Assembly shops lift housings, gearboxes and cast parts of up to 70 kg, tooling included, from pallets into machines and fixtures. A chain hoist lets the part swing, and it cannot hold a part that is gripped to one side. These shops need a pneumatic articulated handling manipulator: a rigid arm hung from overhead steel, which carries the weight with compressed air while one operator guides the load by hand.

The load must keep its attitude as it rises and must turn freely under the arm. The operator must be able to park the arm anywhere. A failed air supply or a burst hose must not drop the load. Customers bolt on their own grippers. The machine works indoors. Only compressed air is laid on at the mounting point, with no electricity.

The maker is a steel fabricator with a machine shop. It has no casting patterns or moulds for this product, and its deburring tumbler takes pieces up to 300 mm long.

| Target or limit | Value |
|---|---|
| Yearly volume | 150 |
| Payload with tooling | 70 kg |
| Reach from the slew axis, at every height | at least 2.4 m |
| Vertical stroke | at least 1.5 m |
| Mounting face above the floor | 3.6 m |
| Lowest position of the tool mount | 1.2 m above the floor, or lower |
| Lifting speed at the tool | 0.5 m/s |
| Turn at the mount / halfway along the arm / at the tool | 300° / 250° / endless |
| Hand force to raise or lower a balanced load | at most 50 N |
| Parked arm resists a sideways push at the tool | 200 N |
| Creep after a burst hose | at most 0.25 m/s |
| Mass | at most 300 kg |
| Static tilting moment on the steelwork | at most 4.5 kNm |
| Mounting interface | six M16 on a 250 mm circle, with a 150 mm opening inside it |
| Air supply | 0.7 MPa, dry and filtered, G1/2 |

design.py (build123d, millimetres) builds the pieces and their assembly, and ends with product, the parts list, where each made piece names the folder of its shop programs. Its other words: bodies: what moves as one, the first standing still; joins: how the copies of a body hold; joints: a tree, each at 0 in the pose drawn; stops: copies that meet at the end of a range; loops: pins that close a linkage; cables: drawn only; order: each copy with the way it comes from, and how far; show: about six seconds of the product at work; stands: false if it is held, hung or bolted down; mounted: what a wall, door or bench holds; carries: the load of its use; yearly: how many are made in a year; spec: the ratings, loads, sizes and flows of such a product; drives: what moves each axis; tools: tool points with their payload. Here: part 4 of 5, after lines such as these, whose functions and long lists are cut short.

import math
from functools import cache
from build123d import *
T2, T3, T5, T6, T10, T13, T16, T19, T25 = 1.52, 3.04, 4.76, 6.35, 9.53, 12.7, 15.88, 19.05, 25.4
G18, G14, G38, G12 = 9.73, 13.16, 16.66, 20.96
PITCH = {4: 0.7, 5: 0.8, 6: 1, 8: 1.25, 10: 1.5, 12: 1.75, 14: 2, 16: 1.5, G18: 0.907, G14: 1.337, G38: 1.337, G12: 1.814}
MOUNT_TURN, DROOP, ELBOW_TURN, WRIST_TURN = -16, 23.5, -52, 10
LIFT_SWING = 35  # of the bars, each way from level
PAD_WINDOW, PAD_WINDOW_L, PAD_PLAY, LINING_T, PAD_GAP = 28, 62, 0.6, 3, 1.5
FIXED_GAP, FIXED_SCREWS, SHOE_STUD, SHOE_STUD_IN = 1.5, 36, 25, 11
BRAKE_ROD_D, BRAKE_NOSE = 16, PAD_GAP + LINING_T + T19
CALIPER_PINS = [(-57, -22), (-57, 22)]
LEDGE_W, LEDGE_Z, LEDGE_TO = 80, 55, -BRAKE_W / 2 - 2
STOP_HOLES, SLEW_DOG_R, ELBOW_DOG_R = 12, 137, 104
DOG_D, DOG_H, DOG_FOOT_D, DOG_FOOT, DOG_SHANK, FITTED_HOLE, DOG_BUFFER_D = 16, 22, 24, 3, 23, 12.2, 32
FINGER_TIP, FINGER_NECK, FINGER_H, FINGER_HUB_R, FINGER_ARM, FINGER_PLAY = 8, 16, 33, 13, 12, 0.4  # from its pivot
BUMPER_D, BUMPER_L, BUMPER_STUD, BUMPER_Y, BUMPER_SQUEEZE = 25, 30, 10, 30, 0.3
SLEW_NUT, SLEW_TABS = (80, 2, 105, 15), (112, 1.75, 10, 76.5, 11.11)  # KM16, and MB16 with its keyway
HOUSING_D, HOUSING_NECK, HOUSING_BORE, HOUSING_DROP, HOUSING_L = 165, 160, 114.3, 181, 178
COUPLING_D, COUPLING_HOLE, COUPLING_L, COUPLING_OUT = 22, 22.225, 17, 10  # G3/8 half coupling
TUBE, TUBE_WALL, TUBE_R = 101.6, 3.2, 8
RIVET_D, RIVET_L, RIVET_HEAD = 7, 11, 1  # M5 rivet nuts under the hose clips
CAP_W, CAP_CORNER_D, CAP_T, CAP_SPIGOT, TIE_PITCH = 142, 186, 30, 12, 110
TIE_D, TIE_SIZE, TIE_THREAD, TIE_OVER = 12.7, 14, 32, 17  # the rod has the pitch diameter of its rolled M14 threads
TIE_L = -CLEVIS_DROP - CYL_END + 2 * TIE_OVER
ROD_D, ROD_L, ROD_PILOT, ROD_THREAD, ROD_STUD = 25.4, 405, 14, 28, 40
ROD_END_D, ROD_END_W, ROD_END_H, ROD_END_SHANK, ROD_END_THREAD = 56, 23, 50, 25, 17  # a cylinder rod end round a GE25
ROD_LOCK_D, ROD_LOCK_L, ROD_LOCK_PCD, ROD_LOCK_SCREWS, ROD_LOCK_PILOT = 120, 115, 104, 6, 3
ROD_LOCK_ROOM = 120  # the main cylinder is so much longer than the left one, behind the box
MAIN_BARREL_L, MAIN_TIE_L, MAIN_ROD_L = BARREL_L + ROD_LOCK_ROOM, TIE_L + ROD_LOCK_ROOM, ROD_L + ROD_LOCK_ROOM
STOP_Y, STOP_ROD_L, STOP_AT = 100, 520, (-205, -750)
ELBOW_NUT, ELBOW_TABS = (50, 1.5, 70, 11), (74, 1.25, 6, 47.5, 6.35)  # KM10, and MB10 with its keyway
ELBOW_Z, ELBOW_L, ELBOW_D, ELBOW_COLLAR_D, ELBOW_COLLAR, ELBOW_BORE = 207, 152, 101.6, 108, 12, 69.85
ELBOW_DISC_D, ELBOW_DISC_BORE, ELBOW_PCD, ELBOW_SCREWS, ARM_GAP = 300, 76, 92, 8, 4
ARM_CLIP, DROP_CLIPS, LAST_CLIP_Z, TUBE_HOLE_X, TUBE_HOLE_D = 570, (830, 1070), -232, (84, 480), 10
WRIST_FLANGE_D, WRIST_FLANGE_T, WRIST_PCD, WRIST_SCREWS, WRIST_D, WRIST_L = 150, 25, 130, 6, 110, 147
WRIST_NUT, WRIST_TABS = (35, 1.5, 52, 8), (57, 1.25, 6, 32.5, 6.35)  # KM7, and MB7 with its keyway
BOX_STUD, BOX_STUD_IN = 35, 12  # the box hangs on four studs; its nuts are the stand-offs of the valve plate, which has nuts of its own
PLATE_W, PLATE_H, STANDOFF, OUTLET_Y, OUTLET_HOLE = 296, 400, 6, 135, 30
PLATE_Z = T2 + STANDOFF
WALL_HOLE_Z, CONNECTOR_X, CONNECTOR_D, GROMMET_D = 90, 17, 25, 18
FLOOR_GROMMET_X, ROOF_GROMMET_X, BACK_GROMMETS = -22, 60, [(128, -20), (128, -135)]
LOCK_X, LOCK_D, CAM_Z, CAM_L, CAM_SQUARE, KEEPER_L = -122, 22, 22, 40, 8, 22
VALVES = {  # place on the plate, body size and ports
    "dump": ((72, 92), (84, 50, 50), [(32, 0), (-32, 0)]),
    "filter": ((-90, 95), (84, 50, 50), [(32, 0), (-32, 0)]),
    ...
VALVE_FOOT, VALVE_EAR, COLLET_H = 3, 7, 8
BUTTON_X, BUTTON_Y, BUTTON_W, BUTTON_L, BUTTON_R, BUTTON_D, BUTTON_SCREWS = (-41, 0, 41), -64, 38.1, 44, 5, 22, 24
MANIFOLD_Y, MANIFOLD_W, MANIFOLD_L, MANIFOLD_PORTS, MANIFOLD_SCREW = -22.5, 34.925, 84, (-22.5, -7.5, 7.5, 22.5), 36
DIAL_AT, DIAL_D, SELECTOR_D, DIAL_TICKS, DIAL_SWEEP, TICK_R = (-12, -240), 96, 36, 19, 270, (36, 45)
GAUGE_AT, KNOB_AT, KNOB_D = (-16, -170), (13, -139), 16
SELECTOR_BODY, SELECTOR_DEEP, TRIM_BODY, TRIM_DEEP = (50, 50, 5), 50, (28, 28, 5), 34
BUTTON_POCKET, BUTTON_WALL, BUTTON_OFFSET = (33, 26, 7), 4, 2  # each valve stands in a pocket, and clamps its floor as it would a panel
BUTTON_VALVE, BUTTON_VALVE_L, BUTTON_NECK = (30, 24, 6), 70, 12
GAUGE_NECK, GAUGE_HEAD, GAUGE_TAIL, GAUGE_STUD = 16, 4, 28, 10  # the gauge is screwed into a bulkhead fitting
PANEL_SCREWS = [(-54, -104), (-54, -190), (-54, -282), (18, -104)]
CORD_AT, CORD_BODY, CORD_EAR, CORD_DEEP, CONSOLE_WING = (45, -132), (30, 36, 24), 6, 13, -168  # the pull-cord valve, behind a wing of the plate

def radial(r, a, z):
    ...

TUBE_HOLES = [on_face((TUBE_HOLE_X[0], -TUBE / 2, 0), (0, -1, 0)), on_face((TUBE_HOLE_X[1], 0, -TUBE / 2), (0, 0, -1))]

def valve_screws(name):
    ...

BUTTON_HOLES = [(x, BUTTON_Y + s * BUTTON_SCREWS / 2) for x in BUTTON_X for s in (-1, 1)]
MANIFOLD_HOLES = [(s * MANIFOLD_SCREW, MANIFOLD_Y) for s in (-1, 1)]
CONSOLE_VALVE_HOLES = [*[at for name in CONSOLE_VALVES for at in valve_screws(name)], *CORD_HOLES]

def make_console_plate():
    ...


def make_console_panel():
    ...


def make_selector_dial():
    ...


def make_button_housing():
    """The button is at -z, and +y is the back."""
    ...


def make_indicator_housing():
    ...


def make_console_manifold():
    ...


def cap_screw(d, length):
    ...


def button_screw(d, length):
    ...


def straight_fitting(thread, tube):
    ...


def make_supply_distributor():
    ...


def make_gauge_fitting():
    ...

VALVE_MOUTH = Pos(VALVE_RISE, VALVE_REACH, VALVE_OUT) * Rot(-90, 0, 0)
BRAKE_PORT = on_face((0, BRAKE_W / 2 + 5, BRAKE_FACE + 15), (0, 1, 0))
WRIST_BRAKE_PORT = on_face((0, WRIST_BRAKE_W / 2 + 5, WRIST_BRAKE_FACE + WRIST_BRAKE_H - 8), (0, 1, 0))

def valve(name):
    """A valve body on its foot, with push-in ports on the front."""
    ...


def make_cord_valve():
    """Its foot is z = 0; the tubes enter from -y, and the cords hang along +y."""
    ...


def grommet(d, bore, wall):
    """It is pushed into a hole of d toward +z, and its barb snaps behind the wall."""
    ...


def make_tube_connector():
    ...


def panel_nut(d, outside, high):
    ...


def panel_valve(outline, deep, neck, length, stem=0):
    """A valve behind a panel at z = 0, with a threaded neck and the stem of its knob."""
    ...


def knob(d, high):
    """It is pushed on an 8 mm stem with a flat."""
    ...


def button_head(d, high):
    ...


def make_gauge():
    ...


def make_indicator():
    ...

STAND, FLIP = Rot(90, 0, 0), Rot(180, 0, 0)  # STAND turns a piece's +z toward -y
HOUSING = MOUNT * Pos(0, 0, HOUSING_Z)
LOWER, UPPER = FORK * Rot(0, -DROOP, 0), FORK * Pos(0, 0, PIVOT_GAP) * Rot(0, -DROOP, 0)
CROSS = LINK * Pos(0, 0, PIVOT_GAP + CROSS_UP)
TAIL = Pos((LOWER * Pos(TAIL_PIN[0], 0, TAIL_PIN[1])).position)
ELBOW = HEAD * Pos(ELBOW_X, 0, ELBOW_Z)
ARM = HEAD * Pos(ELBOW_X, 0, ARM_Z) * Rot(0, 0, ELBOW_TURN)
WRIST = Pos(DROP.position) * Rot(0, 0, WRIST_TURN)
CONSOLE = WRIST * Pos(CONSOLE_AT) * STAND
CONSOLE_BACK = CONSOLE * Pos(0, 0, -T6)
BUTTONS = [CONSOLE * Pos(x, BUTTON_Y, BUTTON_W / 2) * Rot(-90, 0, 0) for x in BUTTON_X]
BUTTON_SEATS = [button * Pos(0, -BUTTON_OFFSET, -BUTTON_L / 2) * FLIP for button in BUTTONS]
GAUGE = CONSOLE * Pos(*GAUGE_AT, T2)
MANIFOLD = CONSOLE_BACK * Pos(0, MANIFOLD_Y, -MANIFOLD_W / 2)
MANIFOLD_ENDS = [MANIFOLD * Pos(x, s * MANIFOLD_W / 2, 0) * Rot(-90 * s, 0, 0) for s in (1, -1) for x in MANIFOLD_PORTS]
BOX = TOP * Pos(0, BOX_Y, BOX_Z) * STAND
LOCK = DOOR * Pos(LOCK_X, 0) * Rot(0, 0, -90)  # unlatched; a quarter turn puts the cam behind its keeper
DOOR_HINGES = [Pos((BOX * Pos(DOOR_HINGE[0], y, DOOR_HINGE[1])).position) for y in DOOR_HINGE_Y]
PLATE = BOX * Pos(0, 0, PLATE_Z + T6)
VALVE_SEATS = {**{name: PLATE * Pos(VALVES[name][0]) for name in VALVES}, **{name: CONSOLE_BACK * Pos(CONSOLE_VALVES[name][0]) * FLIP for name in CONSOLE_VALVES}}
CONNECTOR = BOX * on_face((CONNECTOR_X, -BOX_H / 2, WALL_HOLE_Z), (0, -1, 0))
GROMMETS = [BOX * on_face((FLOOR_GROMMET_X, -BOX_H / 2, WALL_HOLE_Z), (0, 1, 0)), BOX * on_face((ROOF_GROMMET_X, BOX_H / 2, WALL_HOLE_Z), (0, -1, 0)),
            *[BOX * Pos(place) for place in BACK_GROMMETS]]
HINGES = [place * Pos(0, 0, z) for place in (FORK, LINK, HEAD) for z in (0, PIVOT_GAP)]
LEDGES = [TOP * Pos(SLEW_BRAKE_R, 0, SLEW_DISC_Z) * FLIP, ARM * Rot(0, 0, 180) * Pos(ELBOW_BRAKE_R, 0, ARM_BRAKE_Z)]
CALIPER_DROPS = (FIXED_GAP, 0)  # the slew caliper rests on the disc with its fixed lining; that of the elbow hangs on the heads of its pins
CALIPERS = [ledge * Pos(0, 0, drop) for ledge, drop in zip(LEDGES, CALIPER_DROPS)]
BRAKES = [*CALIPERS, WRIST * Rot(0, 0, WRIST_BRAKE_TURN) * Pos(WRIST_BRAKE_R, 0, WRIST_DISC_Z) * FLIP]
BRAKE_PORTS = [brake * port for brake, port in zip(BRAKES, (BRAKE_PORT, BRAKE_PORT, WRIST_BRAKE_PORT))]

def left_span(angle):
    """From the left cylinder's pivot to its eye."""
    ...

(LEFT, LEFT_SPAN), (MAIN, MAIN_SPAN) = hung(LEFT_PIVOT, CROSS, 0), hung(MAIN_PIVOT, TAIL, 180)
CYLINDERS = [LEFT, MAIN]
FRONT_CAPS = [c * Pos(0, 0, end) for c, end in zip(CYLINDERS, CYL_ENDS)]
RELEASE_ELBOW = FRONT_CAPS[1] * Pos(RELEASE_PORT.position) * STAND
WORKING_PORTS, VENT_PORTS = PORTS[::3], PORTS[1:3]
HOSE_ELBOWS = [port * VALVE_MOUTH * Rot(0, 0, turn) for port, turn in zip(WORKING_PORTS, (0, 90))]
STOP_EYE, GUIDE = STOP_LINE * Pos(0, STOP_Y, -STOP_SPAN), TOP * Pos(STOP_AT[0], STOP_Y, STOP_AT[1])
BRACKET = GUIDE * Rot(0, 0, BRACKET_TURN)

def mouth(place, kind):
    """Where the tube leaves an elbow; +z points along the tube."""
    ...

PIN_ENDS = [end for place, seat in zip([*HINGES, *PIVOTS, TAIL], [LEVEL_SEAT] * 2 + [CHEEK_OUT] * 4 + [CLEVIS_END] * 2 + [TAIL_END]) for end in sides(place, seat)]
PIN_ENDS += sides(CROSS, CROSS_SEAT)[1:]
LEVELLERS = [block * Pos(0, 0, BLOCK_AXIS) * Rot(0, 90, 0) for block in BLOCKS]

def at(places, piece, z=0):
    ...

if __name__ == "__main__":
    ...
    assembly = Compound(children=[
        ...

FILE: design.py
        VALVE_SEATS["lock"] * valve("lock"),  # Lock valve-1
        VALVE_SEATS["brake"] * valve("brake"),  # Brake valve-1
        VALVE_SEATS["damper"] * valve("damper"),  # Pilot damper-1
        VALVE_SEATS["delay"] * valve("delay"),  # Delay valve-1
        *at([PLATE * Pos(place) for name in VALVES for place in valve_screws(name)], button_screw(5, 10), VALVE_FOOT),  # Valve screw, thread lock
        CONNECTOR * make_tube_connector(),  # Tube connector-1
        CONNECTOR * Pos(0, 0, -T2) * FLIP * panel_nut(CONNECTOR_D, 33, 6),  # Connector nut-1
        *at(GROMMETS, grommet(GROMMET_D, 12.4, T2)),  # Grommet
        *at([BOX * Pos(place) for place in BACK_GROMMETS], grommet(GROMMET_D, 12.4, T6), PLATE_Z),  # Plate grommet
        *at([ARM * hole * FLIP for hole in TUBE_HOLES], grommet(TUBE_HOLE_D, 5, TUBE_WALL)),  # Arm grommet
        CONSOLE_BACK * make_console_plate(),  # Console plate-1
        CONSOLE * make_console_panel(),  # Console panel-1
        *at([CONSOLE * Pos(place) for place in PANEL_SCREWS], button_screw(5, 8), T2),  # Panel screw
        *at(BUTTONS[::2], make_button_housing()),  # Button housing
        BUTTONS[1] * make_indicator_housing(),  # Indicator housing-1
        BUTTONS[1] * radial(BUTTON_W / 2, -90, 4) * make_indicator(),  # Indicator-1
        *at([CONSOLE_BACK * Pos(place) * FLIP for place in BUTTON_HOLES], button_screw(5, 12)),  # Housing screw
        *at(BUTTON_SEATS, panel_valve(BUTTON_VALVE, BUTTON_VALVE_L, BUTTON_D, BUTTON_NECK), -BUTTON_WALL),  # Button valve
        BUTTON_SEATS[0] * button_head(31, 14),  # Brake button-1
        BUTTON_SEATS[1] * button_head(34, 20),  # Load button-1
        BUTTON_SEATS[2] * button_head(38, 30),  # Stop button-1
        MANIFOLD * make_console_manifold(),  # Console manifold-1
        *at([CONSOLE_BACK * Pos(place) * FLIP for place in MANIFOLD_HOLES], cap_screw(5, 40), MANIFOLD_W),  # Manifold screw
        *at(MANIFOLD_ENDS[:4], straight_fitting(G18, 8)),  # Manifold fitting
        *at([*MANIFOLD_ENDS[4:7], BRAKE_PORTS[1]], straight_fitting(G18, 4)),  # Pilot fitting
        MANIFOLD_ENDS[7] * make_supply_distributor(),  # Supply distributor-1
        VALVE_SEATS["selector"] * valve("selector"),  # Pressure selector-1
        VALVE_SEATS["interlock"] * valve("interlock"),  # Interlock valve-1
        CONSOLE_BACK * Pos(CORD_AT) * FLIP * make_cord_valve(),  # Cord valve-1
        *at([CONSOLE_BACK * Pos(place) * FLIP for place in CONSOLE_VALVE_HOLES], button_screw(5, 8), VALVE_FOOT),  # Console valve screw
        CONSOLE * Pos(*DIAL_AT, T2) * make_selector_dial(),  # Selector dial-1
        CONSOLE_BACK * Pos(DIAL_AT) * panel_valve(SELECTOR_BODY, SELECTOR_DEEP, SELECTOR_D, 26, 14),  # Load selector-1
        CONSOLE * Pos(*DIAL_AT, T2 + T5) * panel_nut(SELECTOR_D, 54, 12),  # Selector nut-1
        CONSOLE_BACK * Pos(*DIAL_AT, 28) * knob(34, 22),  # Selector knob-1
        CONSOLE_BACK * Pos(KNOB_AT) * panel_valve(TRIM_BODY, TRIM_DEEP, KNOB_D, 16, 14),  # Trim regulator-1
        CONSOLE * Pos(*KNOB_AT, T2) * panel_nut(KNOB_D, 24, 6),  # Trim nut-1
        CONSOLE_BACK * Pos(*KNOB_AT, 18) * knob(42, 24),  # Trim knob-1
        GAUGE * make_gauge_fitting(),  # Gauge fitting-1
        CONSOLE_BACK * Pos(GAUGE_AT) * FLIP * panel_nut(GAUGE_NECK, 24, 6),  # Gauge nut-1
        GAUGE * Pos(0, 0, GAUGE_HEAD) * make_gauge(),  # Gauge-1
    ])


# ---------------------------------------------------------------- product
X, Y, Z, BACK_X, FRONT, BELOW = (1, 0, 0), (0, 1, 0), (0, 0, 1), (-1, 0, 0), (0, -1, 0), (0, 0, -1)
S355, C45, ALU, DC01 = "structural steel S355", "steel C45", "aluminium 6061-T6", "steel DC01"
YELLOW, RED, BLACK, ZINC, BRIGHT = "#d6c312 paint", "#d92a18 paint", "black paint", "zinc steel", "aluminium"


def spot(place, x=0, y=0, z=0):
    return [round(v, 3) for v in (place * Pos(x, y, z)).position]


def way(place, direction=Z):
    return [round(v, 5) for v in (place * Pos(direction)).position - place.position]


def named(*items):
    """Copies: a bare name is its first copy, (name, n) the nth, and (name, m, n) the mth to the nth."""
    items = [(item, 1) if isinstance(item, str) else item for item in items]
    return [f"{item[0]}-{k}" for item in items for k in range(item[1], item[-1] + 1)]


def made(material, finish, *names):
    return {name: {"folder": name.lower().replace(" ", "_"), "material": material, "finish": finish} for name in names}


def standard(size, *names):
    return {name: {"bought": size} for name in names}


def thread(male, d, start, end, pitch=None):
    start, end = [(0, 0, v) if isinstance(v, (int, float)) else v for v in (start, end)]
    return {"male": male, "d": d, "pitch": pitch or PITCH[d], "from": list(start), "to": list(end)}


def unit(name, finish, material, grams, *threads):
    return {"bought": name, "finish": finish, "material": material, "grams": grams, **({"threads": list(threads)} if threads else {})}


def lock_nut(name, size, grams):
    return unit(name, "blackened steel", C45, grams, thread(False, size[0], 0, size[3], size[1]))


def pipe(d):
    return thread(True, d, 0, -0.6 * d)


BRASS, STEEL, NBR = "brass CW617N", "bearing steel 100Cr6", "rubber NBR"
SLEW_ROLLERS, ELBOW_ROLLERS, HINGE_BALLS = "tapered roller bearing 32016 X", "tapered roller bearing 32010 X", "double-row angular contact ball bearing 3205 2RS"
WRIST_BALLS, WRIST_TOP_BALLS = "angular contact ball bearing 7008 2RS", "angular contact ball bearing 7007 2RS"
EYE, ROD_END, SWIVEL = "spherical plain bearing GE25 UK", "rod end M16x1.5 with PTFE-lined spherical plain bearing GE25 UK", "air inlet swivel G1/2 with non-return valve"
DOG_NUT, VALVE_SCREW = "Dog nut, thread lock", "Valve screw, thread lock"
SLEW_BRAKE_UNIT = "four-stage short-stroke air cylinder, 63 mm bore, 10 mm stroke, rod sprung out with 5200 N, drawn in by 0.5 MPa"
BRAKE_UNIT = "tandem short-stroke air cylinder, 63 mm bore, 10 mm stroke, rod sprung out with 2700 N, drawn in by 0.5 MPa"
WRIST_BRAKE_UNIT = "short-stroke air cylinder, 40 mm bore, 10 mm stroke, rod sprung out with 480 N, drawn in by 0.5 MPa"
LOCK_UNIT = "quarter-turn lock with wing knob and detent"
# The pin, piston, caliper, hub, shoe, rod lock and cam screws and all studs also go in with thread lock. The cylinders' seals are greased for life; the main rod runs dry, for its lock.
PIECES = {
    **made(S355, YELLOW, "Mounting flange", "Slew housing", "Beam", "Finger lug", "Left hanger", "Main hanger", "Post", "Box saddle", "Fork base", "Fork plate",
           "Lower bar", "Upper bar", "Bar lid", "Mitre lid", "Tail plate", "Long boss", "Short boss", "Link", "Far link", "Clevis plate", "Clevis lug", "Tie rod", "Stop guide",
           "Head plate", "Head rib", "Head top", "Head web", "Head front", "Elbow housing", "Second arm", "Arm back", "Brake ledge", "Arm nose", "Drop tube", "Drop flange",
           "Slew spindle", "Elbow spindle", "Stop bracket", "Main tie rod"),
    **made(S355, "yellow zinc steel", "Slew disc", "Elbow disc", "Wrist disc", "Levelling bar", "Levelling block"),
    **made(S355, ZINC, "Wrist brake arm", "Lock cam", "Slew grease ring", "Elbow grease ring", "Hinge spacer", "Cross spacer", "Stop spacer", "Caliper shoe", "Fixed shoe"),
    **made(S355, RED, "Carrier stem", "Carrier top", "Carrier web", "Carrier gusset", "Tool plate"),
    **made(S355, BLACK, "Hose hook"),
    **made(C45, ZINC, "End washer", "Brake shoe", "Caliper pin", "Fork bush", "Head bush", "Clevis bush", "Tail bush", "Wrist hub"),
    **made(C45, "steel", "Fork pin", "Hinge pin", "Tail pin", "Clevis pin"),
    **made("alloy steel 42CrMo4", "steel", "Cross pin"),
    **made("alloy steel 42CrMo4", ZINC, "Stop dog"),
    **made("alloy steel 42CrMo4", YELLOW, "Stop finger"),
    **made("alloy steel 42CrMo4", "chrome", "Wrist shaft"),
    **made("hardened shaft steel", "chrome", "Piston rod", "Main piston rod"),
    **made("phosphor bronze", "phosphor bronze", "Rod bush"),
    **made(ALU, YELLOW, "Seal cover", "Rear cap", "Front cap", "Lock cap", "Barrel", "Main barrel"),
    **made(ALU, BRIGHT, "Piston", "Wrist body", "Caliper", "Long sleeve", "Short sleeve", "Selector dial", "Valve plate"),
    **made(ALU, RED, "Console plate", "Button housing", "Indicator housing"),
    **made(ALU, BLACK, "Console manifold", "Console panel"),
    **made(DC01, YELLOW, "Box", "Door", "Lock keeper"),
    **made("foam", "black rubber", "Door gasket"),
    "Mounting bolt": {"bought": "ISO4017 M16x50", "hosted": True},
    **standard("ISO7089 M16", "Mounting washer"),
    **standard("ISO4762 M8x40", "Cover screw"),
    **standard("ISO4762 M8x35", "Block screw"),
    "Wrist screw": {"bought": "ISO4762 M8x45", "finish": ZINC},
    **standard("ISO4762 M10x60", "Caliper screw"),
    **standard("ISO4762 M8x16", "Shoe screw"),
    **standard("ISO4762 M12x55", "Finger bolt"),
    **standard("ISO4762 M12x35", "Piston screw"),
    **standard("ISO4762 M10x65", "Cross bolt"),
    **standard("ISO4762 M6x30", "Hub screw"),
    **standard("ISO4762 M6x16", "Fixed shoe screw"),
    **standard("ISO4762 M6x120", "Rod lock screw"),
    **standard("ISO4762 M6x140", "Slew brake screw"),
    **standard("ISO4762 M6x80", "Brake screw"),
    **standard("ISO4762 M5x45", "Wrist brake screw"),
    **standard("ISO4762 M5x40", "Manifold screw"),
    "Pin screw": {"bought": "ISO10642 M8x25", "finish": ZINC},
    **standard("ISO10642 M5x16", "Disc screw"),
    **standard("ISO10642 M6x20", "Elbow disc screw"),
    **standard("ISO2338 5x16", "Hub dowel"),
    **standard("ISO7380 M5x8", "Panel screw", "Console valve screw"),
    **standard("ISO7380 M5x10", "Cam screw", VALVE_SCREW),
    **standard("ISO7380 M5x12", "Housing screw", "Clip screw"),
    **standard("ISO4017 M12x55", "Levelling screw"),
    **standard("ISO4017 M8x20", "Carrier bolt"),
    **standard("ISO4017 M8x10", "Spare bolt"),
    **standard(f"ROD M8x{SHOE_STUD}", "Shoe stud"),
    **standard(f"ROD M6x{BOX_STUD}", "Box stud"),
    **standard("ISO4035 M12", "Levelling nut"),
    **standard("ISO4035 M16x1.5", "Stop lock nut"),
    **standard("ISO4032 M16x1.5", "Stop nut"),
    **standard("ISO4032 M12", DOG_NUT),
    **standard("ISO7040 M10", "Cross nut"),
    **standard("ISO7040 M12", "Finger nut"),
    "Tie nut": {"bought": "ISO4032 M14", "finish": YELLOW},
    **{name: unit(f"threaded rod DIN 976 M16x1.5 x {length}, 8.8", finish, C45, round(1.4 * length), thread(True, 16, 0, -length))
       for name, length, finish in (("Rod stud", ROD_STUD, ZINC), ("Stop rod", STOP_ROD_L, "yellow zinc steel"))},
    "Stop washer": unit("thick washer DIN 7349, 17 x 40 x 6", ZINC, "mild steel S235", 48),
    "Stop buffer": unit("polyurethane buffer 15.5 x 40 x 32, 95 Shore A", "black rubber", "TPU", 40),
    "Dog buffer": unit("polyurethane bush 15.5 x 32 x 19, 95 Shore A", "black rubber", "TPU", 14),
    "Bumper": unit("polyurethane bumper 25 x 30, 90 Shore A, with M6 stud", "black rubber", "TPU", 25, thread(True, 6, 0, -BUMPER_STUD)),
    "Caliper bush": unit("oiled sintered bush ISO 2795, 20 x 24 x 32", "phosphor bronze", "sintered bronze", 30),
    "Brake lining": unit("moulded friction lining, asbestos-free, 61.4 x 27.4 x 3, friction 0.45 on dry steel", "#4a4038 plastic", "bakelite", 9),
    "Wrist lining": unit("moulded friction ring, asbestos-free, 27.7 x 14 x 3, friction 0.45 on dry steel", "#4a4038 plastic", "bakelite", 3),
    "Rod lock": unit("spring-applied rod lock for a 25.4 mm hardened rod, 120 x 115, holds 10 kN either way, freed by 0.4 MPa", BRIGHT, ALU, 3600),
    **standard("ORING 120.24x3.53", "Cap seal"),
    **standard("ORING 25x3", "Pilot seal"),
    **standard("ORING 37.5x3", "Wrist seal"),
    **standard("ORING 12x1.5", "Hub seal", "Release seal"),
    "Piston seal": unit("low-friction pneumatic lip seal (U-cup) 114.3 x 127 x 6.35 NBR", "black rubber", NBR, 14),
    "Rod seal": unit("low-friction pneumatic lip seal (U-cup) 25.4 x 31.75 x 3.5 NBR", "black rubber", NBR, 1),
    "Rod wiper": unit("wiper lip seal 25.4 x 31.75 x 3.5 NBR", "black rubber", NBR, 1),
    "Hinge outer ring": unit(HINGE_BALLS, "steel", STEEL, 130),
    "Hinge inner ring": unit(HINGE_BALLS, "steel", STEEL, 50),
    "Slew bearing cup": unit(SLEW_ROLLERS, "steel", STEEL, 420),
    "Slew bearing cone": unit(SLEW_ROLLERS, "steel", STEEL, 850),
    "Elbow bearing cup": unit(ELBOW_ROLLERS, "steel", STEEL, 130),
    "Elbow bearing cone": unit(ELBOW_ROLLERS, "steel", STEEL, 250),
    "Wrist outer ring": unit(WRIST_BALLS, "steel", STEEL, 120),
    "Wrist inner ring": unit(WRIST_BALLS, "steel", STEEL, 70),
    "Wrist top outer ring": unit(WRIST_TOP_BALLS, "steel", STEEL, 95),
    "Wrist top inner ring": unit(WRIST_TOP_BALLS, "steel", STEEL, 55),
    "Pivot ring": unit(EYE, "steel", STEEL, 50),
    "Pivot ball": unit(EYE, "chrome", STEEL, 65),
    "Rod end": unit(ROD_END, ZINC, C45, 400, thread(False, 16, (0, ROD_END_H, 0), (0, ROD_END_H - ROD_END_THREAD, 0))),
    "Rod end ball": unit(ROD_END, "chrome", STEEL, 65),
    "Circlip": {**unit("internal circlip DIN 472 52 x 2", "blackened steel", "spring steel", 9), "flexible": True},
    "Slew nut": lock_nut("slotted lock nut KM16, M80x2", SLEW_NUT, 400),
    "Elbow nut": lock_nut("slotted lock nut KM10, M50x1.5", ELBOW_NUT, 140),
    "Wrist nut": lock_nut("slotted lock nut KM7, M35x1.5", WRIST_NUT, 70),
    **{f"{name} tab washer": unit(f"tab washer DIN 5406 {size}", "blackened steel", DC01, grams) for name, size, grams in (("Slew", "MB16", 46), ("Elbow", "MB10", 16), ("Wrist", "MB7", 11))},
    "Slew seal": unit("radial lip seal 100x120x12 NBR", "black rubber", NBR, 60),
    "Elbow seal": unit("radial lip seal 60x80x8 NBR", "black rubber", NBR, 28),
    "Guide ring": {**unit("split PTFE piston guide band 127 x 124 x 10", "#7a5c3a plastic", "PTFE", 16), "flexible": True},  # drawn without its split
    "Swivel stem": unit(SWIVEL, "brass", BRASS, 90, thread(True, G12, 0, -14)),
    "Swivel body": unit(SWIVEL, "chrome", BRASS, 330),
    "Drain valve": unit("manual drain valve G1/4", "brass", BRASS, 45, thread(True, G14, 0, -10)),
    "Outlet coupling": unit("weld-in half coupling G3/8, 22 x 17", YELLOW, "mild steel S235", 25, thread(False, G38, 0, -COUPLING_L)),
    "Reservoir fitting": unit("push-in fitting G3/8 x 12", "chrome", BRASS, 35, pipe(G38)),
    "Port elbow": unit("push-in swivel elbow G3/8 x 12", "chrome", BRASS, 60, pipe(G38)),
    "Hose elbow": unit("push-in swivel elbow G3/8 x 12, brass", "brass", BRASS, 60, pipe(G38)),
    **dict.fromkeys(("Inlet elbow", "Release elbow"), unit("push-in swivel elbow G1/8 x 6", "brass", BRASS, 16, pipe(G18))),
    "Wrist elbow": unit("push-in swivel elbow G1/8 x 8", "chrome", BRASS, 20, pipe(G18)),
    **dict.fromkeys(("Manifold fitting", "Brake fitting"), unit("push-in fitting G1/8 x 8", "black plastic", BRASS, 12, pipe(G18))),
    "Pilot fitting": unit("push-in fitting G1/8 x 4", "black plastic", BRASS, 8, pipe(G18)),
    "Supply distributor": unit("push-in distributor G1/8 with four 4 mm outlets, one of them plugged", "black plastic", BRASS, 22, pipe(G18)),
    "Gauge fitting": unit("push-in bulkhead fitting M16x1.5, G1/8 female x 4", "chrome", BRASS, 32, thread(True, GAUGE_NECK, 0, 8 - GAUGE_TAIL),
                          thread(False, G18, GAUGE_HEAD, GAUGE_HEAD - GAUGE_STUD - 2)),
    "Gauge nut": unit("panel nut M16x1.5, brass", "chrome", BRASS, 10, thread(False, GAUGE_NECK, 0, 6)),
    "Silencer": unit("plug-in silencer, 12 mm stem", "white plastic", "HDPE", 14),
    "Safety valve": unit("banjo safety valve G3/8, shuts to a 1.5 mm bleed at excess flow either way", BRIGHT, ALU, 220, pipe(G38),
                         thread(False, G38, spot(VALVE_MOUTH), spot(VALVE_MOUTH, z=-13))),
    **{f"{name} cylinder": unit(kind, BRIGHT, ALU, grams, thread(False, G18, spot(port), spot(port, z=-8)))
       for name, kind, grams, port in (("Slew brake", SLEW_BRAKE_UNIT, 1900, BRAKE_PORT), ("Brake", BRAKE_UNIT, 950, BRAKE_PORT), ("Wrist brake", WRIST_BRAKE_UNIT, 230, WRIST_BRAKE_PORT))},
    **{f"{name} piston": unit(kind, "chrome", "stainless steel 304", grams, thread(False, 8, BRAKE_NOSE, BRAKE_NOSE + 13))
       for name, kind, grams in (("Slew brake", SLEW_BRAKE_UNIT, 330), ("Brake", BRAKE_UNIT, 250), ("Wrist brake", WRIST_BRAKE_UNIT, 60))},
    "Rivet nut": unit("blind rivet nut M5, flat head, for a 7 mm hole", ZINC, "cold-heading steel C10C", 2, thread(False, 5, -4, -RIVET_L)),
    "Hose clip": unit("P-clip for 18 mm hose", ZINC, DC01, 12),
    "Box hinge": unit("weld-on bullet hinge 12 x 52, pin half", YELLOW, "mild steel S235", 30),
    "Door hinge": unit("weld-on bullet hinge 12 x 52, socket half", YELLOW, "mild steel S235", 22),
    "Lock body": unit(LOCK_UNIT, "chrome", "zinc", 35, thread(True, LOCK_D, 0, 14, 1.5)),
    "Lock knob": unit(LOCK_UNIT, "black plastic", "zinc", 40, thread(False, 5, CAM_Z + T3 - 0.3, CAM_Z + T3 - 12)),
    "Lock nut": unit("panel nut M22x1.5", ZINC, "mild steel S235", 12, thread(False, LOCK_D, 0, 5, 1.5)),
    **dict.fromkeys(("Box nut", "Plate nut"), unit("serrated flange nut DIN 6923 M6, 8", ZINC, "cold-heading steel C10C", 3, thread(False, 6, 0, STANDOFF))),
    "Dump valve": unit("lockable dump valve G3/8, open through, with silencer and 40 mm gauge, 0 to 1 MPa", BRIGHT, "aluminium A380", 380),
    "Filter regulator": unit("filter regulator G3/8 with 40 mm gauge, 0 to 1 MPa", "#9aa0a4 plastic", "aluminium A380", 520),
    "Balance regulator": unit("precision pressure regulator G1/4, 0.01 to 0.8 MPa", BRIGHT, "aluminium A380", 300),
    "Pressure selector": unit("5/2 flip-flop spool valve M5, which changes over at each pulse and stays there", BRIGHT, "aluminium A380", 90),
    "Interlock valve": unit("3/2 normally open air-piloted valve M5, its pilot port plugged", "black paint", "aluminium A380", 35),
    "Cord valve": unit("3/2 latching rocker valve with 4 mm push-in ports and two pull-cords, one to vent its outlet and one to open it", "black plastic", "PA6-GF30", 140),
    "Pneumatic relay": unit("pneumatic booster relay G3/8 with exhaust silencer", BRIGHT, "aluminium A380", 560),
    "Lock valve": unit("normally closed lock valve G3/8, held open by its pilot, with manual vent", "black paint", "aluminium A380", 220),
    "Air manifold": unit("air distributor block, three ports", "#2c58a8 paint", ALU, 90),
    "Supply valve": unit("3/2 normally closed pressure sequence valve G1/8, piloted by its own inlet, drops out and vents under 0.5 MPa", "black paint", "aluminium A380", 120),
    "Pilot valve": unit("3/2 normally closed valve G1/8 with diaphragm pilot, drops out and vents under 0.15 MPa", "black paint", "aluminium A380", 140),
    "Brake valve": unit("3/2 normally closed air-piloted valve G1/8, throttled to reach 0.4 MPa in 3 s, with quick exhaust", "black paint", "aluminium A380", 130),
    "Pilot damper": unit("pneumatic timing capacity G1/8, 40 cm3, with a 0.3 mm nozzle in its inlet", BRIGHT, ALU, 100),
    "Delay valve": unit("3/2 normally closed on-delay valve G1/8, piloted by its own inlet, set to 25 s, resets and vents with its inlet", "black paint", "aluminium A380", 150),
    "Tube connector": unit("multi-tube bulkhead connector M25", "black plastic", "PA6", 35, thread(True, CONNECTOR_D, 0, -14, 1.5)),
    "Connector nut": unit("panel nut M25x1.5", "black plastic", "PA6", 4, thread(False, CONNECTOR_D, 0, 6, 1.5)),
    "Grommet": unit("rubber grommet 18 x 12 for 1.5 mm sheet", "black rubber", NBR, 2),
    "Plate grommet": unit("rubber grommet 18 x 12 for 6 mm plate", "black rubber", NBR, 2),
    "Arm grommet": unit("rubber grommet 10 x 5 for 3 mm sheet", "black rubber", NBR, 1),
    "Button valve": unit("5/2 push-button valve for a 22 mm hole in a panel of 1 to 6 mm, spare outlet plugged", "black plastic", "PA6-GF30", 70,
                         thread(True, BUTTON_D, 2, BUTTON_NECK, 1.5)),
    **{name: unit(f"{kind} for a 22 mm valve", finish, "PA6", 15, thread(False, BUTTON_D, 0, 9, 1.5)) for name, kind, finish in (
        ("Brake button", "black latching button head", "black plastic"), ("Load button", "green spring-return button head", "#14805c plastic"),
        ("Stop button", "red latching mushroom head", "#d92a18 plastic"))},
    "Indicator": unit("pneumatic indicator, M5 stud, 4 mm side port", "white plastic", "PC", 5, thread(True, 5, 0, -4)),
    "Load selector": unit("panel pressure regulator, M36 neck", "black paint", "aluminium A380", 280, thread(True, SELECTOR_D, 0, 26, 1.5)),
    "Selector nut": unit("panel nut M36x1.5", "black plastic", "PA6", 16, thread(False, SELECTOR_D, 0, 12, 1.5)),
    "Selector knob": unit("control knob 34 mm", "#d92a18 plastic", "ABS", 18),
    "Trim regulator": unit("miniature pressure regulator, M16 neck", "black paint", "aluminium A380", 80, thread(True, KNOB_D, 0, 16, 1.5)),
    "Trim nut": unit("panel nut M16x1.5", "black plastic", "PA6", 2, thread(False, KNOB_D, 0, 6, 1.5)),
    "Trim knob": unit("control knob 42 mm", "black plastic", "ABS", 28),
    "Gauge": unit("pressure gauge 40 mm, G1/8, 0 to 1 MPa", "chrome", "stainless steel 304", 55, thread(True, G18, 0, -GAUGE_STUD)),
}
PIECES["Stop dog"]["threads"] = [thread(True, 12, -DOG_FOOT, -DOG_SHANK)]
PIECES["Tie rod"]["threads"] = [thread(True, TIE_SIZE, z, z + TIE_THREAD) for z in (0, TIE_L - TIE_THREAD)]
PIECES["Main tie rod"]["threads"] = [thread(True, TIE_SIZE, z, z + TIE_THREAD) for z in (0, MAIN_TIE_L - TIE_THREAD)]
PIECES["Clevis plate"]["threads"] = [thread(False, TIE_SIZE, *[(sx * TIE_PITCH / 2, sy * TIE_PITCH / 2, z) for z in (0, T10)]) for sx in (-1, 1) for sy in (-1, 1)]


def both(name, k):
    """The near and the far copy at the kth place."""
    return name, 2 * k - 1, 2 * k


def pinned(k):
    return [both("End washer", k), both("Pin screw", k)]


def hinge_bushes(k):
    """The name of what lies outside the bearings of the kth hinge."""
    return ("Fork bush", "Hinge spacer", "Head bush")[(k - 1) // 2], 2 - k % 2


def hinge_core(k):
    """What the pin of the kth hinge clamps."""
    return [("Fork pin", k) if k < 3 else ("Hinge pin", k - 2), ("Long sleeve", k) if k < 3 else ("Short sleeve", k - 2), both("Hinge inner ring", k), both(*hinge_bushes(k)), *pinned(k)]


def boss(k):
    return ("Long boss", k) if k < 3 else ("Short boss", k - 2)


def bar_hinges(first):
    return [item for k in (first, first + 2, first + 4) for item in (boss(k), both("Circlip", k), both("Hinge outer ring", k))]


FRONT_CAP_NAMES, BARREL_NAMES, TIE_NAMES, ROD_NAMES = ("Front cap", "Lock cap"), ("Barrel", "Main barrel"), ("Tie rod", "Main tie rod"), ("Piston rod", "Main piston rod")


def cylinder_shell(k):
    one_each = ("Clevis plate", "Rear cap", "Cap seal", "Rod bush", "Rod seal", "Rod wiper", "Port elbow", "Silencer", "Safety valve", "Hose elbow", "Clevis pin", "Pivot ball")
    return [*[(name, k) for name in one_each], FRONT_CAP_NAMES[k - 1], BARREL_NAMES[k - 1], ("Cap seal", k + 2), both("Clevis lug", k), both("Clevis bush", k), (TIE_NAMES[k - 1], 1, 4),
            ("Tie nut", 8 * k - 7, 8 * k), *pinned(6 + k)]


def cylinder_rod(k):
    return [ROD_NAMES[k - 1], *[(name, k) for name in ("Piston", "Piston seal", "Guide ring", "Pilot seal", "Piston screw", "Rod stud", "Rod end")]]


def brake_unit(k):
    """The cylinder of the kth brake, its screws, its fitting and its piston."""
    name, fitting = (("Slew brake", ("Brake fitting", 1)), ("Brake", ("Pilot fitting", 4)), ("Wrist brake", ("Brake fitting", 2)))[k - 1]
    return f"{name} cylinder", (f"{name} screw", 1, 4), fitting, f"{name} piston"


def brake_pad(k):
    """The shoe that the kth brake moves, its lining, and what holds it on the piston."""
    return ("Brake shoe", "Wrist lining", "Shoe screw") if k == 3 else (("Caliper shoe", k), ("Brake lining", k), ("Shoe stud", k))


def caliper(k):
    return [("Caliper", k), ("Fixed shoe", k), ("Brake lining", k + 2), both("Fixed shoe screw", k), both("Caliper pin", k), both("Caliper screw", k), *brake_unit(k)[:3]]


CROSS_END = [(name, len(PIN_ENDS)) for name in ("End washer", "Pin screw")]
BRAKE_NAMES = ("slew brake", "elbow brake", "wrist brake")
VALVE_COPIES = ["Dump valve", "Filter regulator", "Air manifold", "Supply valve", "Pilot valve", "Balance regulator", "Pneumatic relay", "Lock valve", "Brake valve", "Pilot damper", "Delay valve"]
BODIES = {
    "mount": named("Mounting flange", "Slew housing"),
    "post": named("Slew spindle", ("Slew bearing cone", 1, 2), "Slew grease ring", ("Slew nut", 1, 2), "Slew tab washer", "Swivel stem", "Beam", ("Finger lug", 1, 2), "Stop finger",
                  "Finger bolt", "Finger nut", ("Bumper", 1, 2), "Left hanger", "Main hanger", "Post", "Stop bracket", "Stop guide",
                  "Outlet coupling", ("Box saddle", 1, 2), "Fork base", "Drain valve", ("Fork plate", 1, 2), ("Levelling bar", 1, 2), ("Levelling block", 1, 4),
                  ("Block screw", 1, 8), ("Levelling screw", 1, 4), ("Levelling nut", 1, 4), *hinge_core(1), *hinge_core(2), ("Pivot ring", 1, 2), both("Caliper bush", 1),
                  "Box", "Lock keeper", ("Box hinge", 1, 2), "Reservoir fitting", ("Box stud", 1, 4), ("Box nut", 1, 4), "Valve plate", ("Plate nut", 1, 4), *VALVE_COPIES,
                  (VALVE_SCREW, 1, 2 * len(VALVES)), "Tube connector", "Connector nut", ("Grommet", 1, 4), ("Plate grommet", 1, 2)),
    "lower bar": named("Lower bar", "Bar lid", "Mitre lid", ("Tail plate", 1, 2), *bar_hinges(1), "Tail pin", ("Tail bush", 1, 2), ("Rod end ball", 2), *pinned(9)),
    "upper bar": named("Upper bar", ("Bar lid", 2, 3), *bar_hinges(2), ("Rivet nut", 1, 4), ("Hose clip", 1, 4), ("Clip screw", 1, 4)),
    "links": named("Link", "Far link", *hinge_core(3), *hinge_core(4), "Cross pin", "Cross spacer", "Stop spacer", "Rod end ball", ("Rod end ball", 3), *CROSS_END),
    "left cylinder": named(*cylinder_shell(1)),
    "left rod": named(*cylinder_rod(1)),
    "stop rod": named("Stop rod", ("Rod end", 3), ("Stop buffer", 1, 2), ("Stop washer", 1, 2), ("Stop nut", 1, 2), ("Stop lock nut", 1, 3)),
    "main cylinder": named(*cylinder_shell(2), "Rod lock", "Release seal", ("Rod lock screw", 1, ROD_LOCK_SCREWS), "Release elbow"),
    "main rod": named(*cylinder_rod(2)),
    "head": named(("Head plate", 1, 2), ("Head rib", 1, 2), "Head top", "Head web", "Head front", "Elbow housing", ("Elbow bearing cup", 1, 2), "Elbow seal", "Elbow disc",
                  ("Elbow disc screw", 1, ELBOW_SCREWS), ("Stop dog", 2), (DOG_NUT, 2), "Dog buffer", *hinge_core(5), *hinge_core(6)),
    "second arm": named("Second arm", "Elbow spindle", ("Elbow bearing cone", 1, 2), "Elbow grease ring", "Elbow tab washer", "Elbow nut", "Arm back", "Brake ledge", "Arm nose", "Drop tube",
                        "Drop flange", both("Caliper bush", 2), ("Rivet nut", 5, 8), ("Hose clip", 5, 8), ("Clip screw", 5, 8), "Wrist body", ("Wrist screw", 1, 6),
                        "Wrist outer ring", "Wrist top outer ring", ("Wrist seal", 1, 4), ("Inlet elbow", 1, 3), "Wrist disc", ("Disc screw", 1, 4), ("Arm grommet", 1, 2)),
    "carrier": named("Wrist shaft", "Wrist inner ring", "Wrist top inner ring", "Wrist tab washer", "Wrist nut", ("Hub dowel", 1, 2), "Wrist hub", ("Hub seal", 1, 3),
                     ("Wrist elbow", 1, 3), "Wrist brake arm", ("Hub screw", 1, 6), *brake_unit(3)[:3],
                     "Carrier stem", "Cross bolt", "Cross nut", "Carrier top", "Carrier web", ("Carrier gusset", 1, 2), "Tool plate", ("Carrier bolt", 1, 4),
                     ("Spare bolt", 1, 2), "Hose hook"),
    "console": named("Console plate", "Console panel", ("Panel screw", 1, 4), ("Button housing", 1, 2), "Indicator housing", "Indicator", ("Housing screw", 1, 6), ("Button valve", 1, 3),
                     "Brake button", "Load button", "Stop button", "Console manifold", ("Manifold screw", 1, 2), ("Manifold fitting", 1, 4), ("Pilot fitting", 1, 3),
                     "Supply distributor", "Pressure selector", "Interlock valve", "Cord valve", ("Console valve screw", 1, 6),
                     "Selector dial", "Load selector", "Selector nut", "Selector knob", "Trim regulator", "Trim nut", "Trim knob", "Gauge fitting", "Gauge nut", "Gauge"),
    "door": named("Door", "Door gasket", ("Door hinge", 1, 2), "Lock body", "Lock nut"),
    "latch": named("Lock knob", "Lock cam", "Cam screw"),
    "slew caliper": named(*caliper(1)),
    "elbow caliper": named(*caliper(2)),
    **{f"{name} pad": named(brake_unit(k)[3], *brake_pad(k)) for k, name in enumerate(BRAKE_NAMES, 1)},
}


def joined(how, one, *others):
    return [[other, named(one)[0], how] for other in named(*others)]


JOINS = [  # MAG fillets, airtight round the post, and TIG on box and door; their folded corners are welded too, but not listed
    *joined("weld", "Mounting flange", "Slew housing"),
    *joined("weld", "Beam", "Slew spindle", ("Finger lug", 1, 2), "Left hanger", "Post"),
    *joined("weld", "Stop bracket", "Post", "Stop guide"),
    *joined("weld", "Post", "Main hanger", "Outlet coupling", ("Box saddle", 1, 2), "Fork base"),
    *joined("weld", "Fork base", ("Fork plate", 1, 2)),
    *joined("weld", "Lower bar", "Bar lid", "Mitre lid", ("Tail plate", 1, 2), boss(1), boss(3), boss(5)),
    *joined("weld", boss(1), ("Tail plate", 1, 2)),
    *joined("weld", "Upper bar", ("Bar lid", 2, 3), boss(2), boss(4), boss(6)),
    *[join for k in (1, 2) for join in joined("weld", ("Clevis plate", k), both("Clevis lug", k))],
    *[join for k in (1, 2) for join in joined("weld", ("Head plate", k), ("Head rib", k), "Head top", "Head web", "Head front")],
    *joined("weld", "Elbow housing", "Head top", "Head web"),
    *joined("weld", "Second arm", "Elbow spindle", "Arm back", "Arm nose"),
    *joined("weld", "Arm back", "Brake ledge"),
    *joined("weld", "Drop tube", "Arm nose", "Drop flange"),
    *joined("weld", "Carrier top", "Carrier stem", "Carrier web", ("Carrier gusset", 1, 2)),
    *joined("weld", "Carrier web", ("Carrier gusset", 1, 2), "Hose hook"),
    *joined("weld", "Box", "Lock keeper", ("Box hinge", 1, 2)),
    *joined("weld", "Door", ("Door hinge", 1, 2)),
    *joined("glue", "Door", "Door gasket"),
    *[join for k in (1, 2, 3) for join in joined("glue", *brake_pad(k)[:2])],
    *[join for k in (1, 2) for join in joined("glue", ("Fixed shoe", k), ("Brake lining", k + 2))],
    *joined("crimp", "Upper bar", ("Rivet nut", 1, 4)),
    *joined("crimp", "Second arm", ("Rivet nut", 5)),
    *joined("crimp", "Drop tube", ("Rivet nut", 6, 8)),
    *joined("press", "Slew housing", ("Slew bearing cup", 1, 2)),
    *joined("press", "Seal cover", "Slew seal"),
    *joined("press", "Elbow housing", ("Elbow bearing cup", 1, 2), "Elbow seal"),
    *joined("press", "Wrist body", "Wrist outer ring", "Wrist top outer ring"),
    *joined("press", "Wrist shaft", "Wrist inner ring", "Wrist top inner ring"),  # a push fit: nut and shoulder hold the rings against their balls
    *[join for k in range(1, 7) for join in joined("press", boss(k), both("Hinge outer ring", k))],
    *[join for k in range(1, 7) for join in joined("snap", boss(k), both("Circlip", k))],
    *joined("press", "Left hanger", "Pivot ring"),
    *joined("press", "Main hanger", ("Pivot ring", 2)),
    *[join for k in (1, 2) for join in joined("press", FRONT_CAP_NAMES[k - 1], ("Rod bush", k))],
    *[join for k in (1, 2) for join in joined("press", ("Fork plate", k), ("Fork bush", k))],
    *[join for k in (1, 2) for join in joined("press", ("Levelling bar", k), ("Fork bush", k + 2))],
    *[join for k in (1, 2) for join in joined("press", ("Head plate", k), ("Head bush", k), ("Head bush", k + 2))],
    *[join for k, lug in enumerate((1, 2, 4, 3), 1) for join in joined("press", ("Clevis lug", lug), ("Clevis bush", k))],
    *[join for k in (1, 2) for join in joined("press", ("Tail plate", k), ("Tail bush", k))],
    *[join for k in (1, 2) for join in joined("press", ("Piston", k), ("Piston seal", k))],  # stretched onto the floor of its groove
    *joined("press", "Wrist shaft", ("Hub dowel", 1, 2)),
    *joined("press", "Beam", both("Caliper bush", 1)),
    *joined("press", "Brake ledge", both("Caliper bush", 2)),
    *joined("press", ("Stop dog", 2), "Dog buffer"),
    *joined("press", "Stop rod", ("Stop buffer", 1, 2)),
    *[join for k in (1, 2) for join in joined("press", ("Port elbow", k), ("Silencer", k))],  # their stems are gripped by the elbows' collets
    *joined("press", "Load selector", "Selector knob"),
    *joined("press", "Trim regulator", "Trim knob"),
]


def joint(name, kind, on, moves, place, axis, span=None, **more):
    return {"name": name, "type": kind, "on": on, "moves": moves, "at": spot(place), "axis": list(axis), **({"range": [round(v, 2) for v in span]} if span else {}), **more}


def stroke(angle):
    """How far the left rod has run in when the bars stand so far above level."""
    return round(LEFT_SPAN - left_span(angle), 2)


SLEW_DEAD = math.degrees(math.asin((DOG_D + FINGER_TIP) / 2 / SLEW_DOG_R))
ELBOW_DEAD = math.degrees(math.asin((DOG_BUFFER_D + TUBE) / 2 / ELBOW_DOG_R))
SLEW_RANGE = (MOUNT_TURN - 180 + SLEW_DEAD, MOUNT_TURN + 180 - SLEW_DEAD)
LIFT_RANGE = (stroke(-LIFT_SWING), stroke(LIFT_SWING))  # the bars swing 35 degrees each way: 1720 mm at the tool
ELBOW_RANGE = (ELBOW_DEAD - 360 - ELBOW_TURN, -ELBOW_DEAD - ELBOW_TURN)

# The lift sets the pivots, tilts and slides that have no range of their own, through the loops; the wrist turns without end.
JOINTS = [
    joint("slew", "hinge", "mount", "post", HOUSING * Pos(0, 0, HOUSING_L / 2), Z, SLEW_RANGE),
    joint("lower pivot", "hinge", "post", "lower bar", HINGES[0], Y),
    joint("upper pivot", "hinge", "post", "upper bar", HINGES[1], Y),
    joint("link pivot", "hinge", "lower bar", "links", HINGES[2], Y),
    joint("head pivot", "hinge", "lower bar", "head", HINGES[4], Y),
    joint("left tilt", "hinge", "post", "left cylinder", LEFT, Y),
    joint("lift", "slide", "left cylinder", "left rod", FRONT_CAPS[0], way(LEFT), LIFT_RANGE),
    joint("stop pivot", "hinge", "links", "stop rod", STOP_EYE, Y),
    joint("main tilt", "hinge", "post", "main cylinder", MAIN, Y),
    joint("main stroke", "slide", "main cylinder", "main rod", FRONT_CAPS[1], way(MAIN)),
    joint("elbow", "hinge", "head", "second arm", ELBOW * Pos(0, 0, ELBOW_L / 2), Z, ELBOW_RANGE),
    joint("wrist", "hinge", "second arm", "carrier", WRIST * Pos(0, 0, -WRIST_L / 2), Z),
    joint("console swing", "hinge", "carrier", "console", MANIFOLD * Pos(0, 40, 0), way(WRIST, X), (-10, 10), slack=True),  # it hangs on its four tubes and swings every way
    joint("door", "hinge", "post", "door", DOOR_HINGES[0], Z, (0, 221)),  # captive when shut; once open it lifts off its pins
    joint("latch", "hinge", "door", "latch", LOCK, Y, (0, 90), holds_by=named("Lock body", "Lock knob")),
    *[joint(f"{name} float", "slide", on, f"{name} caliper", place * Pos(CALIPER_PINS[0][0], 0, LEDGE_Z + T25 / 2), way(place), (-drop, FIXED_GAP - drop), holds_by="load")  # the clamp lifts it
      for name, on, place, drop in zip(("slew", "elbow"), ("post", "second arm"), LEDGES, CALIPER_DROPS)],
    *[joint(name, "slide", on, f"{name} pad", place * Pos(0, 0, BRAKE_NOSE), way(place, BELOW), (0, PAD_GAP + drop), holds_by=named(*brake_unit(k)[::3]))  # air holds it off; springs set it
      for k, (name, on, place, drop) in enumerate(zip(BRAKE_NAMES, ("slew caliper", "elbow caliper", "carrier"), BRAKES, (*CALIPER_DROPS, 0)), 1)],
]
LOOPS = [
    *[{"between": bodies, "at": spot(place), "axis": list(Y)} for bodies, place in (
        (["upper bar", "head"], HINGES[5]), (["upper bar", "links"], HINGES[3]), (["left rod", "links"], CROSS), (["main rod", "lower bar"], TAIL))],
    {"between": ["stop rod", "post"], "type": "slot", "at": spot(GUIDE), "axis": list(Y), "along": way(STOP_EYE)}]
DISCS = ("Slew disc", "Elbow disc", "Wrist disc")
STOPS = [{"joint": name, "at": round(end, 2), "between": named(*between)} for name, end, between in (
    *[("slew", end, ("Stop finger", "Stop dog")) for end in SLEW_RANGE],
    ("lift", LIFT_RANGE[0], (("Stop buffer", 2), "Stop guide")), ("lift", LIFT_RANGE[1], ("Stop buffer", "Stop guide")),
    *[("elbow", end, ("Second arm", "Dog buffer")) for end in ELBOW_RANGE],
    *[stop for k, (name, drop) in enumerate(zip(("slew float", "elbow float"), CALIPER_DROPS), 1) for stop in (
        (name, -drop, (("Caliper pin", 2 * k), ("Caliper bush", 2 * k))), (name, FIXED_GAP - drop, (("Brake lining", k + 2), DISCS[k - 1])))],
    *[(name, PAD_GAP + drop, (brake_pad(k)[1], DISCS[k - 1])) for k, (name, drop) in enumerate(zip(BRAKE_NAMES, (*CALIPER_DROPS, 0)), 1)])]


# ---------------------------------------------------------------- order of assembly
def put(direction, travel, *items):
    return {"put": [item for entry in items for item in ([entry] if str(entry)[0] == "@" else named(entry))], "from": list(direction), "travel": travel}


def first(item):
    return {"put": named(item)}


def group(name, *steps):
    return {"group": name, "steps": list(steps)}


def each(name, places, travel, start=1, direction=Z):
    """One step for each copy, along the axis of its own place."""
    return [put(way(place, direction), travel, (name, k)) for k, place in enumerate(places, start)]


def near_and_far(name, k, travel):
    return [put(FRONT, travel, (name, 2 * k - 1)), put(Y, travel, (name, 2 * k))]


def pin_ends(k):
    return [*near_and_far("End washer", k, 30), *near_and_far("Pin screw", k, 40)]


def bar_bearings(bar):
    steps = []
    for k in (bar, bar + 2, bar + 4):
        near, far = [[(name, n) for name in ("Hinge outer ring", "Hinge inner ring")] for n in (2 * k - 1, 2 * k)]
        steps += [put(Y, 35, ("Circlip", 2 * k)), put(Y, 40, *far), put(FRONT, 160, hinge_core(k)[1]), put(FRONT, 35, ("Circlip", 2 * k - 1)), put(FRONT, 40, *near)]
    return steps


def bushed_hinge(k):
    return [*near_and_far(*hinge_bushes(k), 45), put(FRONT, 240, hinge_core(k)[0]), *pin_ends(k)]


def cylinder_steps(k):
    """Shop air holds the main cylinder's lock open while its rod goes in."""
    place, spigot = CYLINDERS[k - 1], way(CYLINDERS[k - 1])
    under, vent, longer = way(place, BELOW), VENT_PORTS[k - 1], (k - 1) * ROD_LOCK_ROOM
    lock = [put(spigot, 10, "Release seal"), put(spigot, 20, "Rod lock"), put(spigot, 130, ("Rod lock screw", 1, ROD_LOCK_SCREWS)), put(way(RELEASE_ELBOW), 20, "Release elbow")]
    steps = [
        group(f"clevis {k}", first(("Clevis plate", k)), put(spigot, 40, both("Clevis lug", k))),
        group(f"bush {k}", first(("Rod bush", k)), put(under, 20, ("Rod wiper", k)), put(spigot, 20, ("Rod seal", k))),
        group(f"piston {k}", first(("Piston", k)), put(spigot, 25, ("Piston seal", k)), {"put": named(("Guide ring", k)), "in_place": "opened"}, put(under, 20, ("Pilot seal", k)),
              put(under, 30, ROD_NAMES[k - 1]), put(spigot, 70, ("Piston screw", k))),
        group(f"rear cap {k}", first(("Rear cap", k)), put(under, 20, ("Cap seal", k + 2))),
        first(FRONT_CAP_NAMES[k - 1]), put(spigot, 60, f"@bush {k}"), put(spigot, 20, ("Cap seal", k)), *(lock if k == 2 else ()), put(spigot, 30 + longer, BARREL_NAMES[k - 1]),
        put(spigot, 900 + longer, f"@piston {k}"), put(spigot, 30, f"@rear cap {k}"), put(spigot, 30, f"@clevis {k}"), put(under, 560 + longer, (TIE_NAMES[k - 1], 1, 4)),
        put(spigot, 100, *[("Tie nut", n) for n in range(8 * k - 7, 8 * k, 2)]), put(under, 30, *[("Tie nut", n) for n in range(8 * k - 6, 8 * k + 1, 2)]),
        put(under, 50, ("Rod stud", k)), put(way(vent), 30, ("Port elbow", k)), put(way(mouth(vent, "port")), 25, ("Silencer", k)),
        put(way(WORKING_PORTS[k - 1]), 30, ("Safety valve", k)), put(way(HOSE_ELBOWS[k - 1]), 25, ("Hose elbow", k))]
    return group(f"cylinder {k}", *steps, put(under, 45, ("Rod end", k), ("Rod end ball", k)))


def brake_steps(k):
    out, under, (cylinder, screws, fitting, piston), (shoe, lining, fixing) = way(BRAKES[k - 1]), way(BRAKES[k - 1], BELOW), brake_unit(k), brake_pad(k)
    on_piston = [put(under, 15, f"@shoe {k}"), put(under, 35, fixing)] if k == 3 else [put(under, 20, fixing), put(under, 25, f"@shoe {k}")]
    return [group(f"shoe {k}", first(shoe), put(under, 10, lining)),
            group(f"brake unit {k}", {"put": named(cylinder, piston)}, *on_piston, put(way(BRAKE_PORTS[k - 1]), 15, fitting)),
            put(out, 55, f"@brake unit {k}"), put(out, 150, screws)]


def caliper_steps(k):
    """Shop air holds the shoe back while the caliper is slid over its disc."""
    out = way(CALIPERS[k - 1])
    return [group(f"caliper {k}", group(f"fixed shoe {k}", first(("Fixed shoe", k)), put(out, 10, ("Brake lining", k + 2))), first(("Caliper", k)), put(out, 90, f"@fixed shoe {k}"),
                  put(way(CALIPERS[k - 1], BELOW), 25, both("Fixed shoe screw", k)), *brake_steps(k)),
            put(way(CALIPERS[k - 1], X), 140, f"@caliper {k}"), put(out, 50, both("Caliper pin", k)), put(out, 70, both("Caliper screw", k))]


UP_ROD, DOWN_ROD, ROD_SWING = way(STOP_EYE), way(STOP_EYE, BELOW), 7
LOW_STOP = ("Stop rod", "Stop buffer", "Stop washer", "Stop nut", ("Stop lock nut", 1, 2))
ALONG, TO_FORK, OUT_FRONT, OUT_BACK = way(LOWER, BACK_X), way(LOWER, X), way(CONSOLE), way(CONSOLE, BELOW)
# Weldments are finished and painted before anything is fitted to them, and the flange is bolted up last; here both stand in one sequence
ORDER = [
    first("Mounting flange"), put(BELOW, 40, "Slew housing"), put(BELOW, 200, ("Mounting washer", 1, 6)), put(BELOW, 220, ("Mounting bolt", 1, 6)),
    put(BELOW, 50, "Slew bearing cup", "Slew bearing cone"), put(Z, 60, ("Slew bearing cup", 2), ("Slew bearing cone", 2)),
    group("slew disc", first("Slew disc"), put(BELOW, 30, "Stop dog"), put(Z, 30, DOG_NUT)), put(BELOW, 30, "@slew disc"),
    group("seal cover", first("Seal cover"), put(BELOW, 25, "Slew seal")), put(BELOW, 40, "@seal cover"), put(BELOW, 60, ("Cover screw", 1, 6)),
    group("post", first("Beam"), put(Z, 40, "Slew spindle"), put(Z, 30, ("Finger lug", 1, 2)), put(BELOW, 30, "Left hanger"), put(BELOW, 30, "Post"), put(X, 30, "Main hanger"),
          put(way(BRACKET, BACK_X), 30, "Stop bracket"), put(way(BRACKET, BACK_X), 30, "Stop guide"),
          put(FRONT, 30, "Outlet coupling"), put(FRONT, 50, ("Box saddle", 1, 2)), put(BELOW, 30, "Fork base"), put(BELOW, 30, ("Fork plate", 1, 2)), put(BELOW, 600, "Drain valve"),
          put(FRONT, 40, "Reservoir fitting"), *[put(FRONT, 110, ("Pivot ring", k), ("Pivot ball", k)) for k in (1, 2)], put(BELOW, 40, both("Caliper bush", 1)),
          put(Z, 40, ("Bumper", 1, 2)), put(Z, 40, "Stop finger"), put(BACK_X, 70, "Finger bolt"), put(X, 20, "Finger nut")),
    put(BELOW, 320, "@post"), put(Z, 50, "Slew grease ring"), put(Z, 50, "Slew nut"), put(Z, 40, "Slew tab washer"), put(Z, 40, ("Slew nut", 2)), put(Z, 30, "Swivel stem", "Swivel body"),
    *caliper_steps(1),
    group("upper bar", first("Upper bar"), put(FRONT, 160, boss(2), boss(4), boss(6)), put(TO_FORK, 20, ("Bar lid", 2)), put(ALONG, 20, ("Bar lid", 3)), *bar_bearings(2),
          put(way(UPPER, BELOW), 20, ("Rivet nut", 1, 4)), put(way(UPPER, BELOW), 30, ("Hose clip", 1, 4)), put(way(UPPER, BELOW), 40, ("Clip screw", 1, 4))),
    group("lower bar", first("Lower bar"), put(FRONT, 160, boss(1), boss(3), boss(5)), put(TO_FORK, 20, "Bar lid"), put(ALONG, 20, "Mitre lid"), *near_and_far("Tail plate", 1, 40),
          *bar_bearings(1)),
    put(ALONG, 220, "@upper bar"), put(BELOW, 250, "@lower bar"), *near_and_far("Levelling bar", 1, 30), *bushed_hinge(1), *bushed_hinge(2),
    *[put(out, 40, ("Levelling block", k, k + 1)) for k, out in ((1, FRONT), (3, Y))], *[put(out, 60, ("Block screw", k, k + 3)) for k, out in ((1, FRONT), (5, Y))],
    *[step for k, place in enumerate(LEVELLERS, 1) for step in (
        group(f"leveller {k}", first(("Levelling screw", k)), put(way(place, BELOW), 70, ("Levelling nut", k))), put(way(place), 70, f"@leveller {k}"))],
    cylinder_steps(1), put(BACK_X, 220, "@cylinder 1"), *near_and_far("Clevis bush", 1, 45), put(FRONT, 150, "Clevis pin"), *pin_ends(7),
    cylinder_steps(2), put(X, 220, "@cylinder 2"), *near_and_far("Clevis bush", 2, 45), put(FRONT, 150, ("Clevis pin", 2)), *pin_ends(8),
    *near_and_far("Tail bush", 1, 70), put(FRONT, 160, "Tail pin"), *pin_ends(9),
    put(Y, 130, "Cross pin"), put(FRONT, 90, "Cross spacer"), put(FRONT, 160, ("Hinge pin", 1, 2)), *near_and_far("Hinge spacer", 1, 30), *near_and_far("Hinge spacer", 2, 30),
    put(FRONT, 60, "Link"), put(Y, 60, "Far link"), *pin_ends(3), *pin_ends(4), put(Y, 55, "Stop spacer"),
    # The stop rod goes up through its guide, swings in, and is held up while its eye goes on the cross pin; then it is screwed down into the eye
    group("stop rod", first("Stop rod"), put(DOWN_ROD, 130, "Stop buffer"), put(DOWN_ROD, 90, "Stop washer"), put(DOWN_ROD, 80, "Stop nut"), put(DOWN_ROD, 70, ("Stop lock nut", 2)),
          put(DOWN_ROD, 40, "Stop lock nut")),
    {**put(way(Rot(ROD_SWING, 0, 0) * STOP_EYE, BELOW), 200, "@stop rod"), "turn": {"at": spot(GUIDE), "axis": list(X), "angle": ROD_SWING}},
    {**put(Y, 50, ("Rod end", 3), ("Rod end ball", 3)), "aside": {copy: [round(20 * v, 3) for v in UP_ROD] for copy in named(*LOW_STOP)}},
    put(Y, 30, CROSS_END[0]), put(Y, 40, CROSS_END[1]),
    put(UP_ROD, 90, ("Stop buffer", 2)), put(UP_ROD, 60, ("Stop washer", 2)), put(UP_ROD, 50, ("Stop nut", 2)), put(UP_ROD, 40, ("Stop lock nut", 3)),
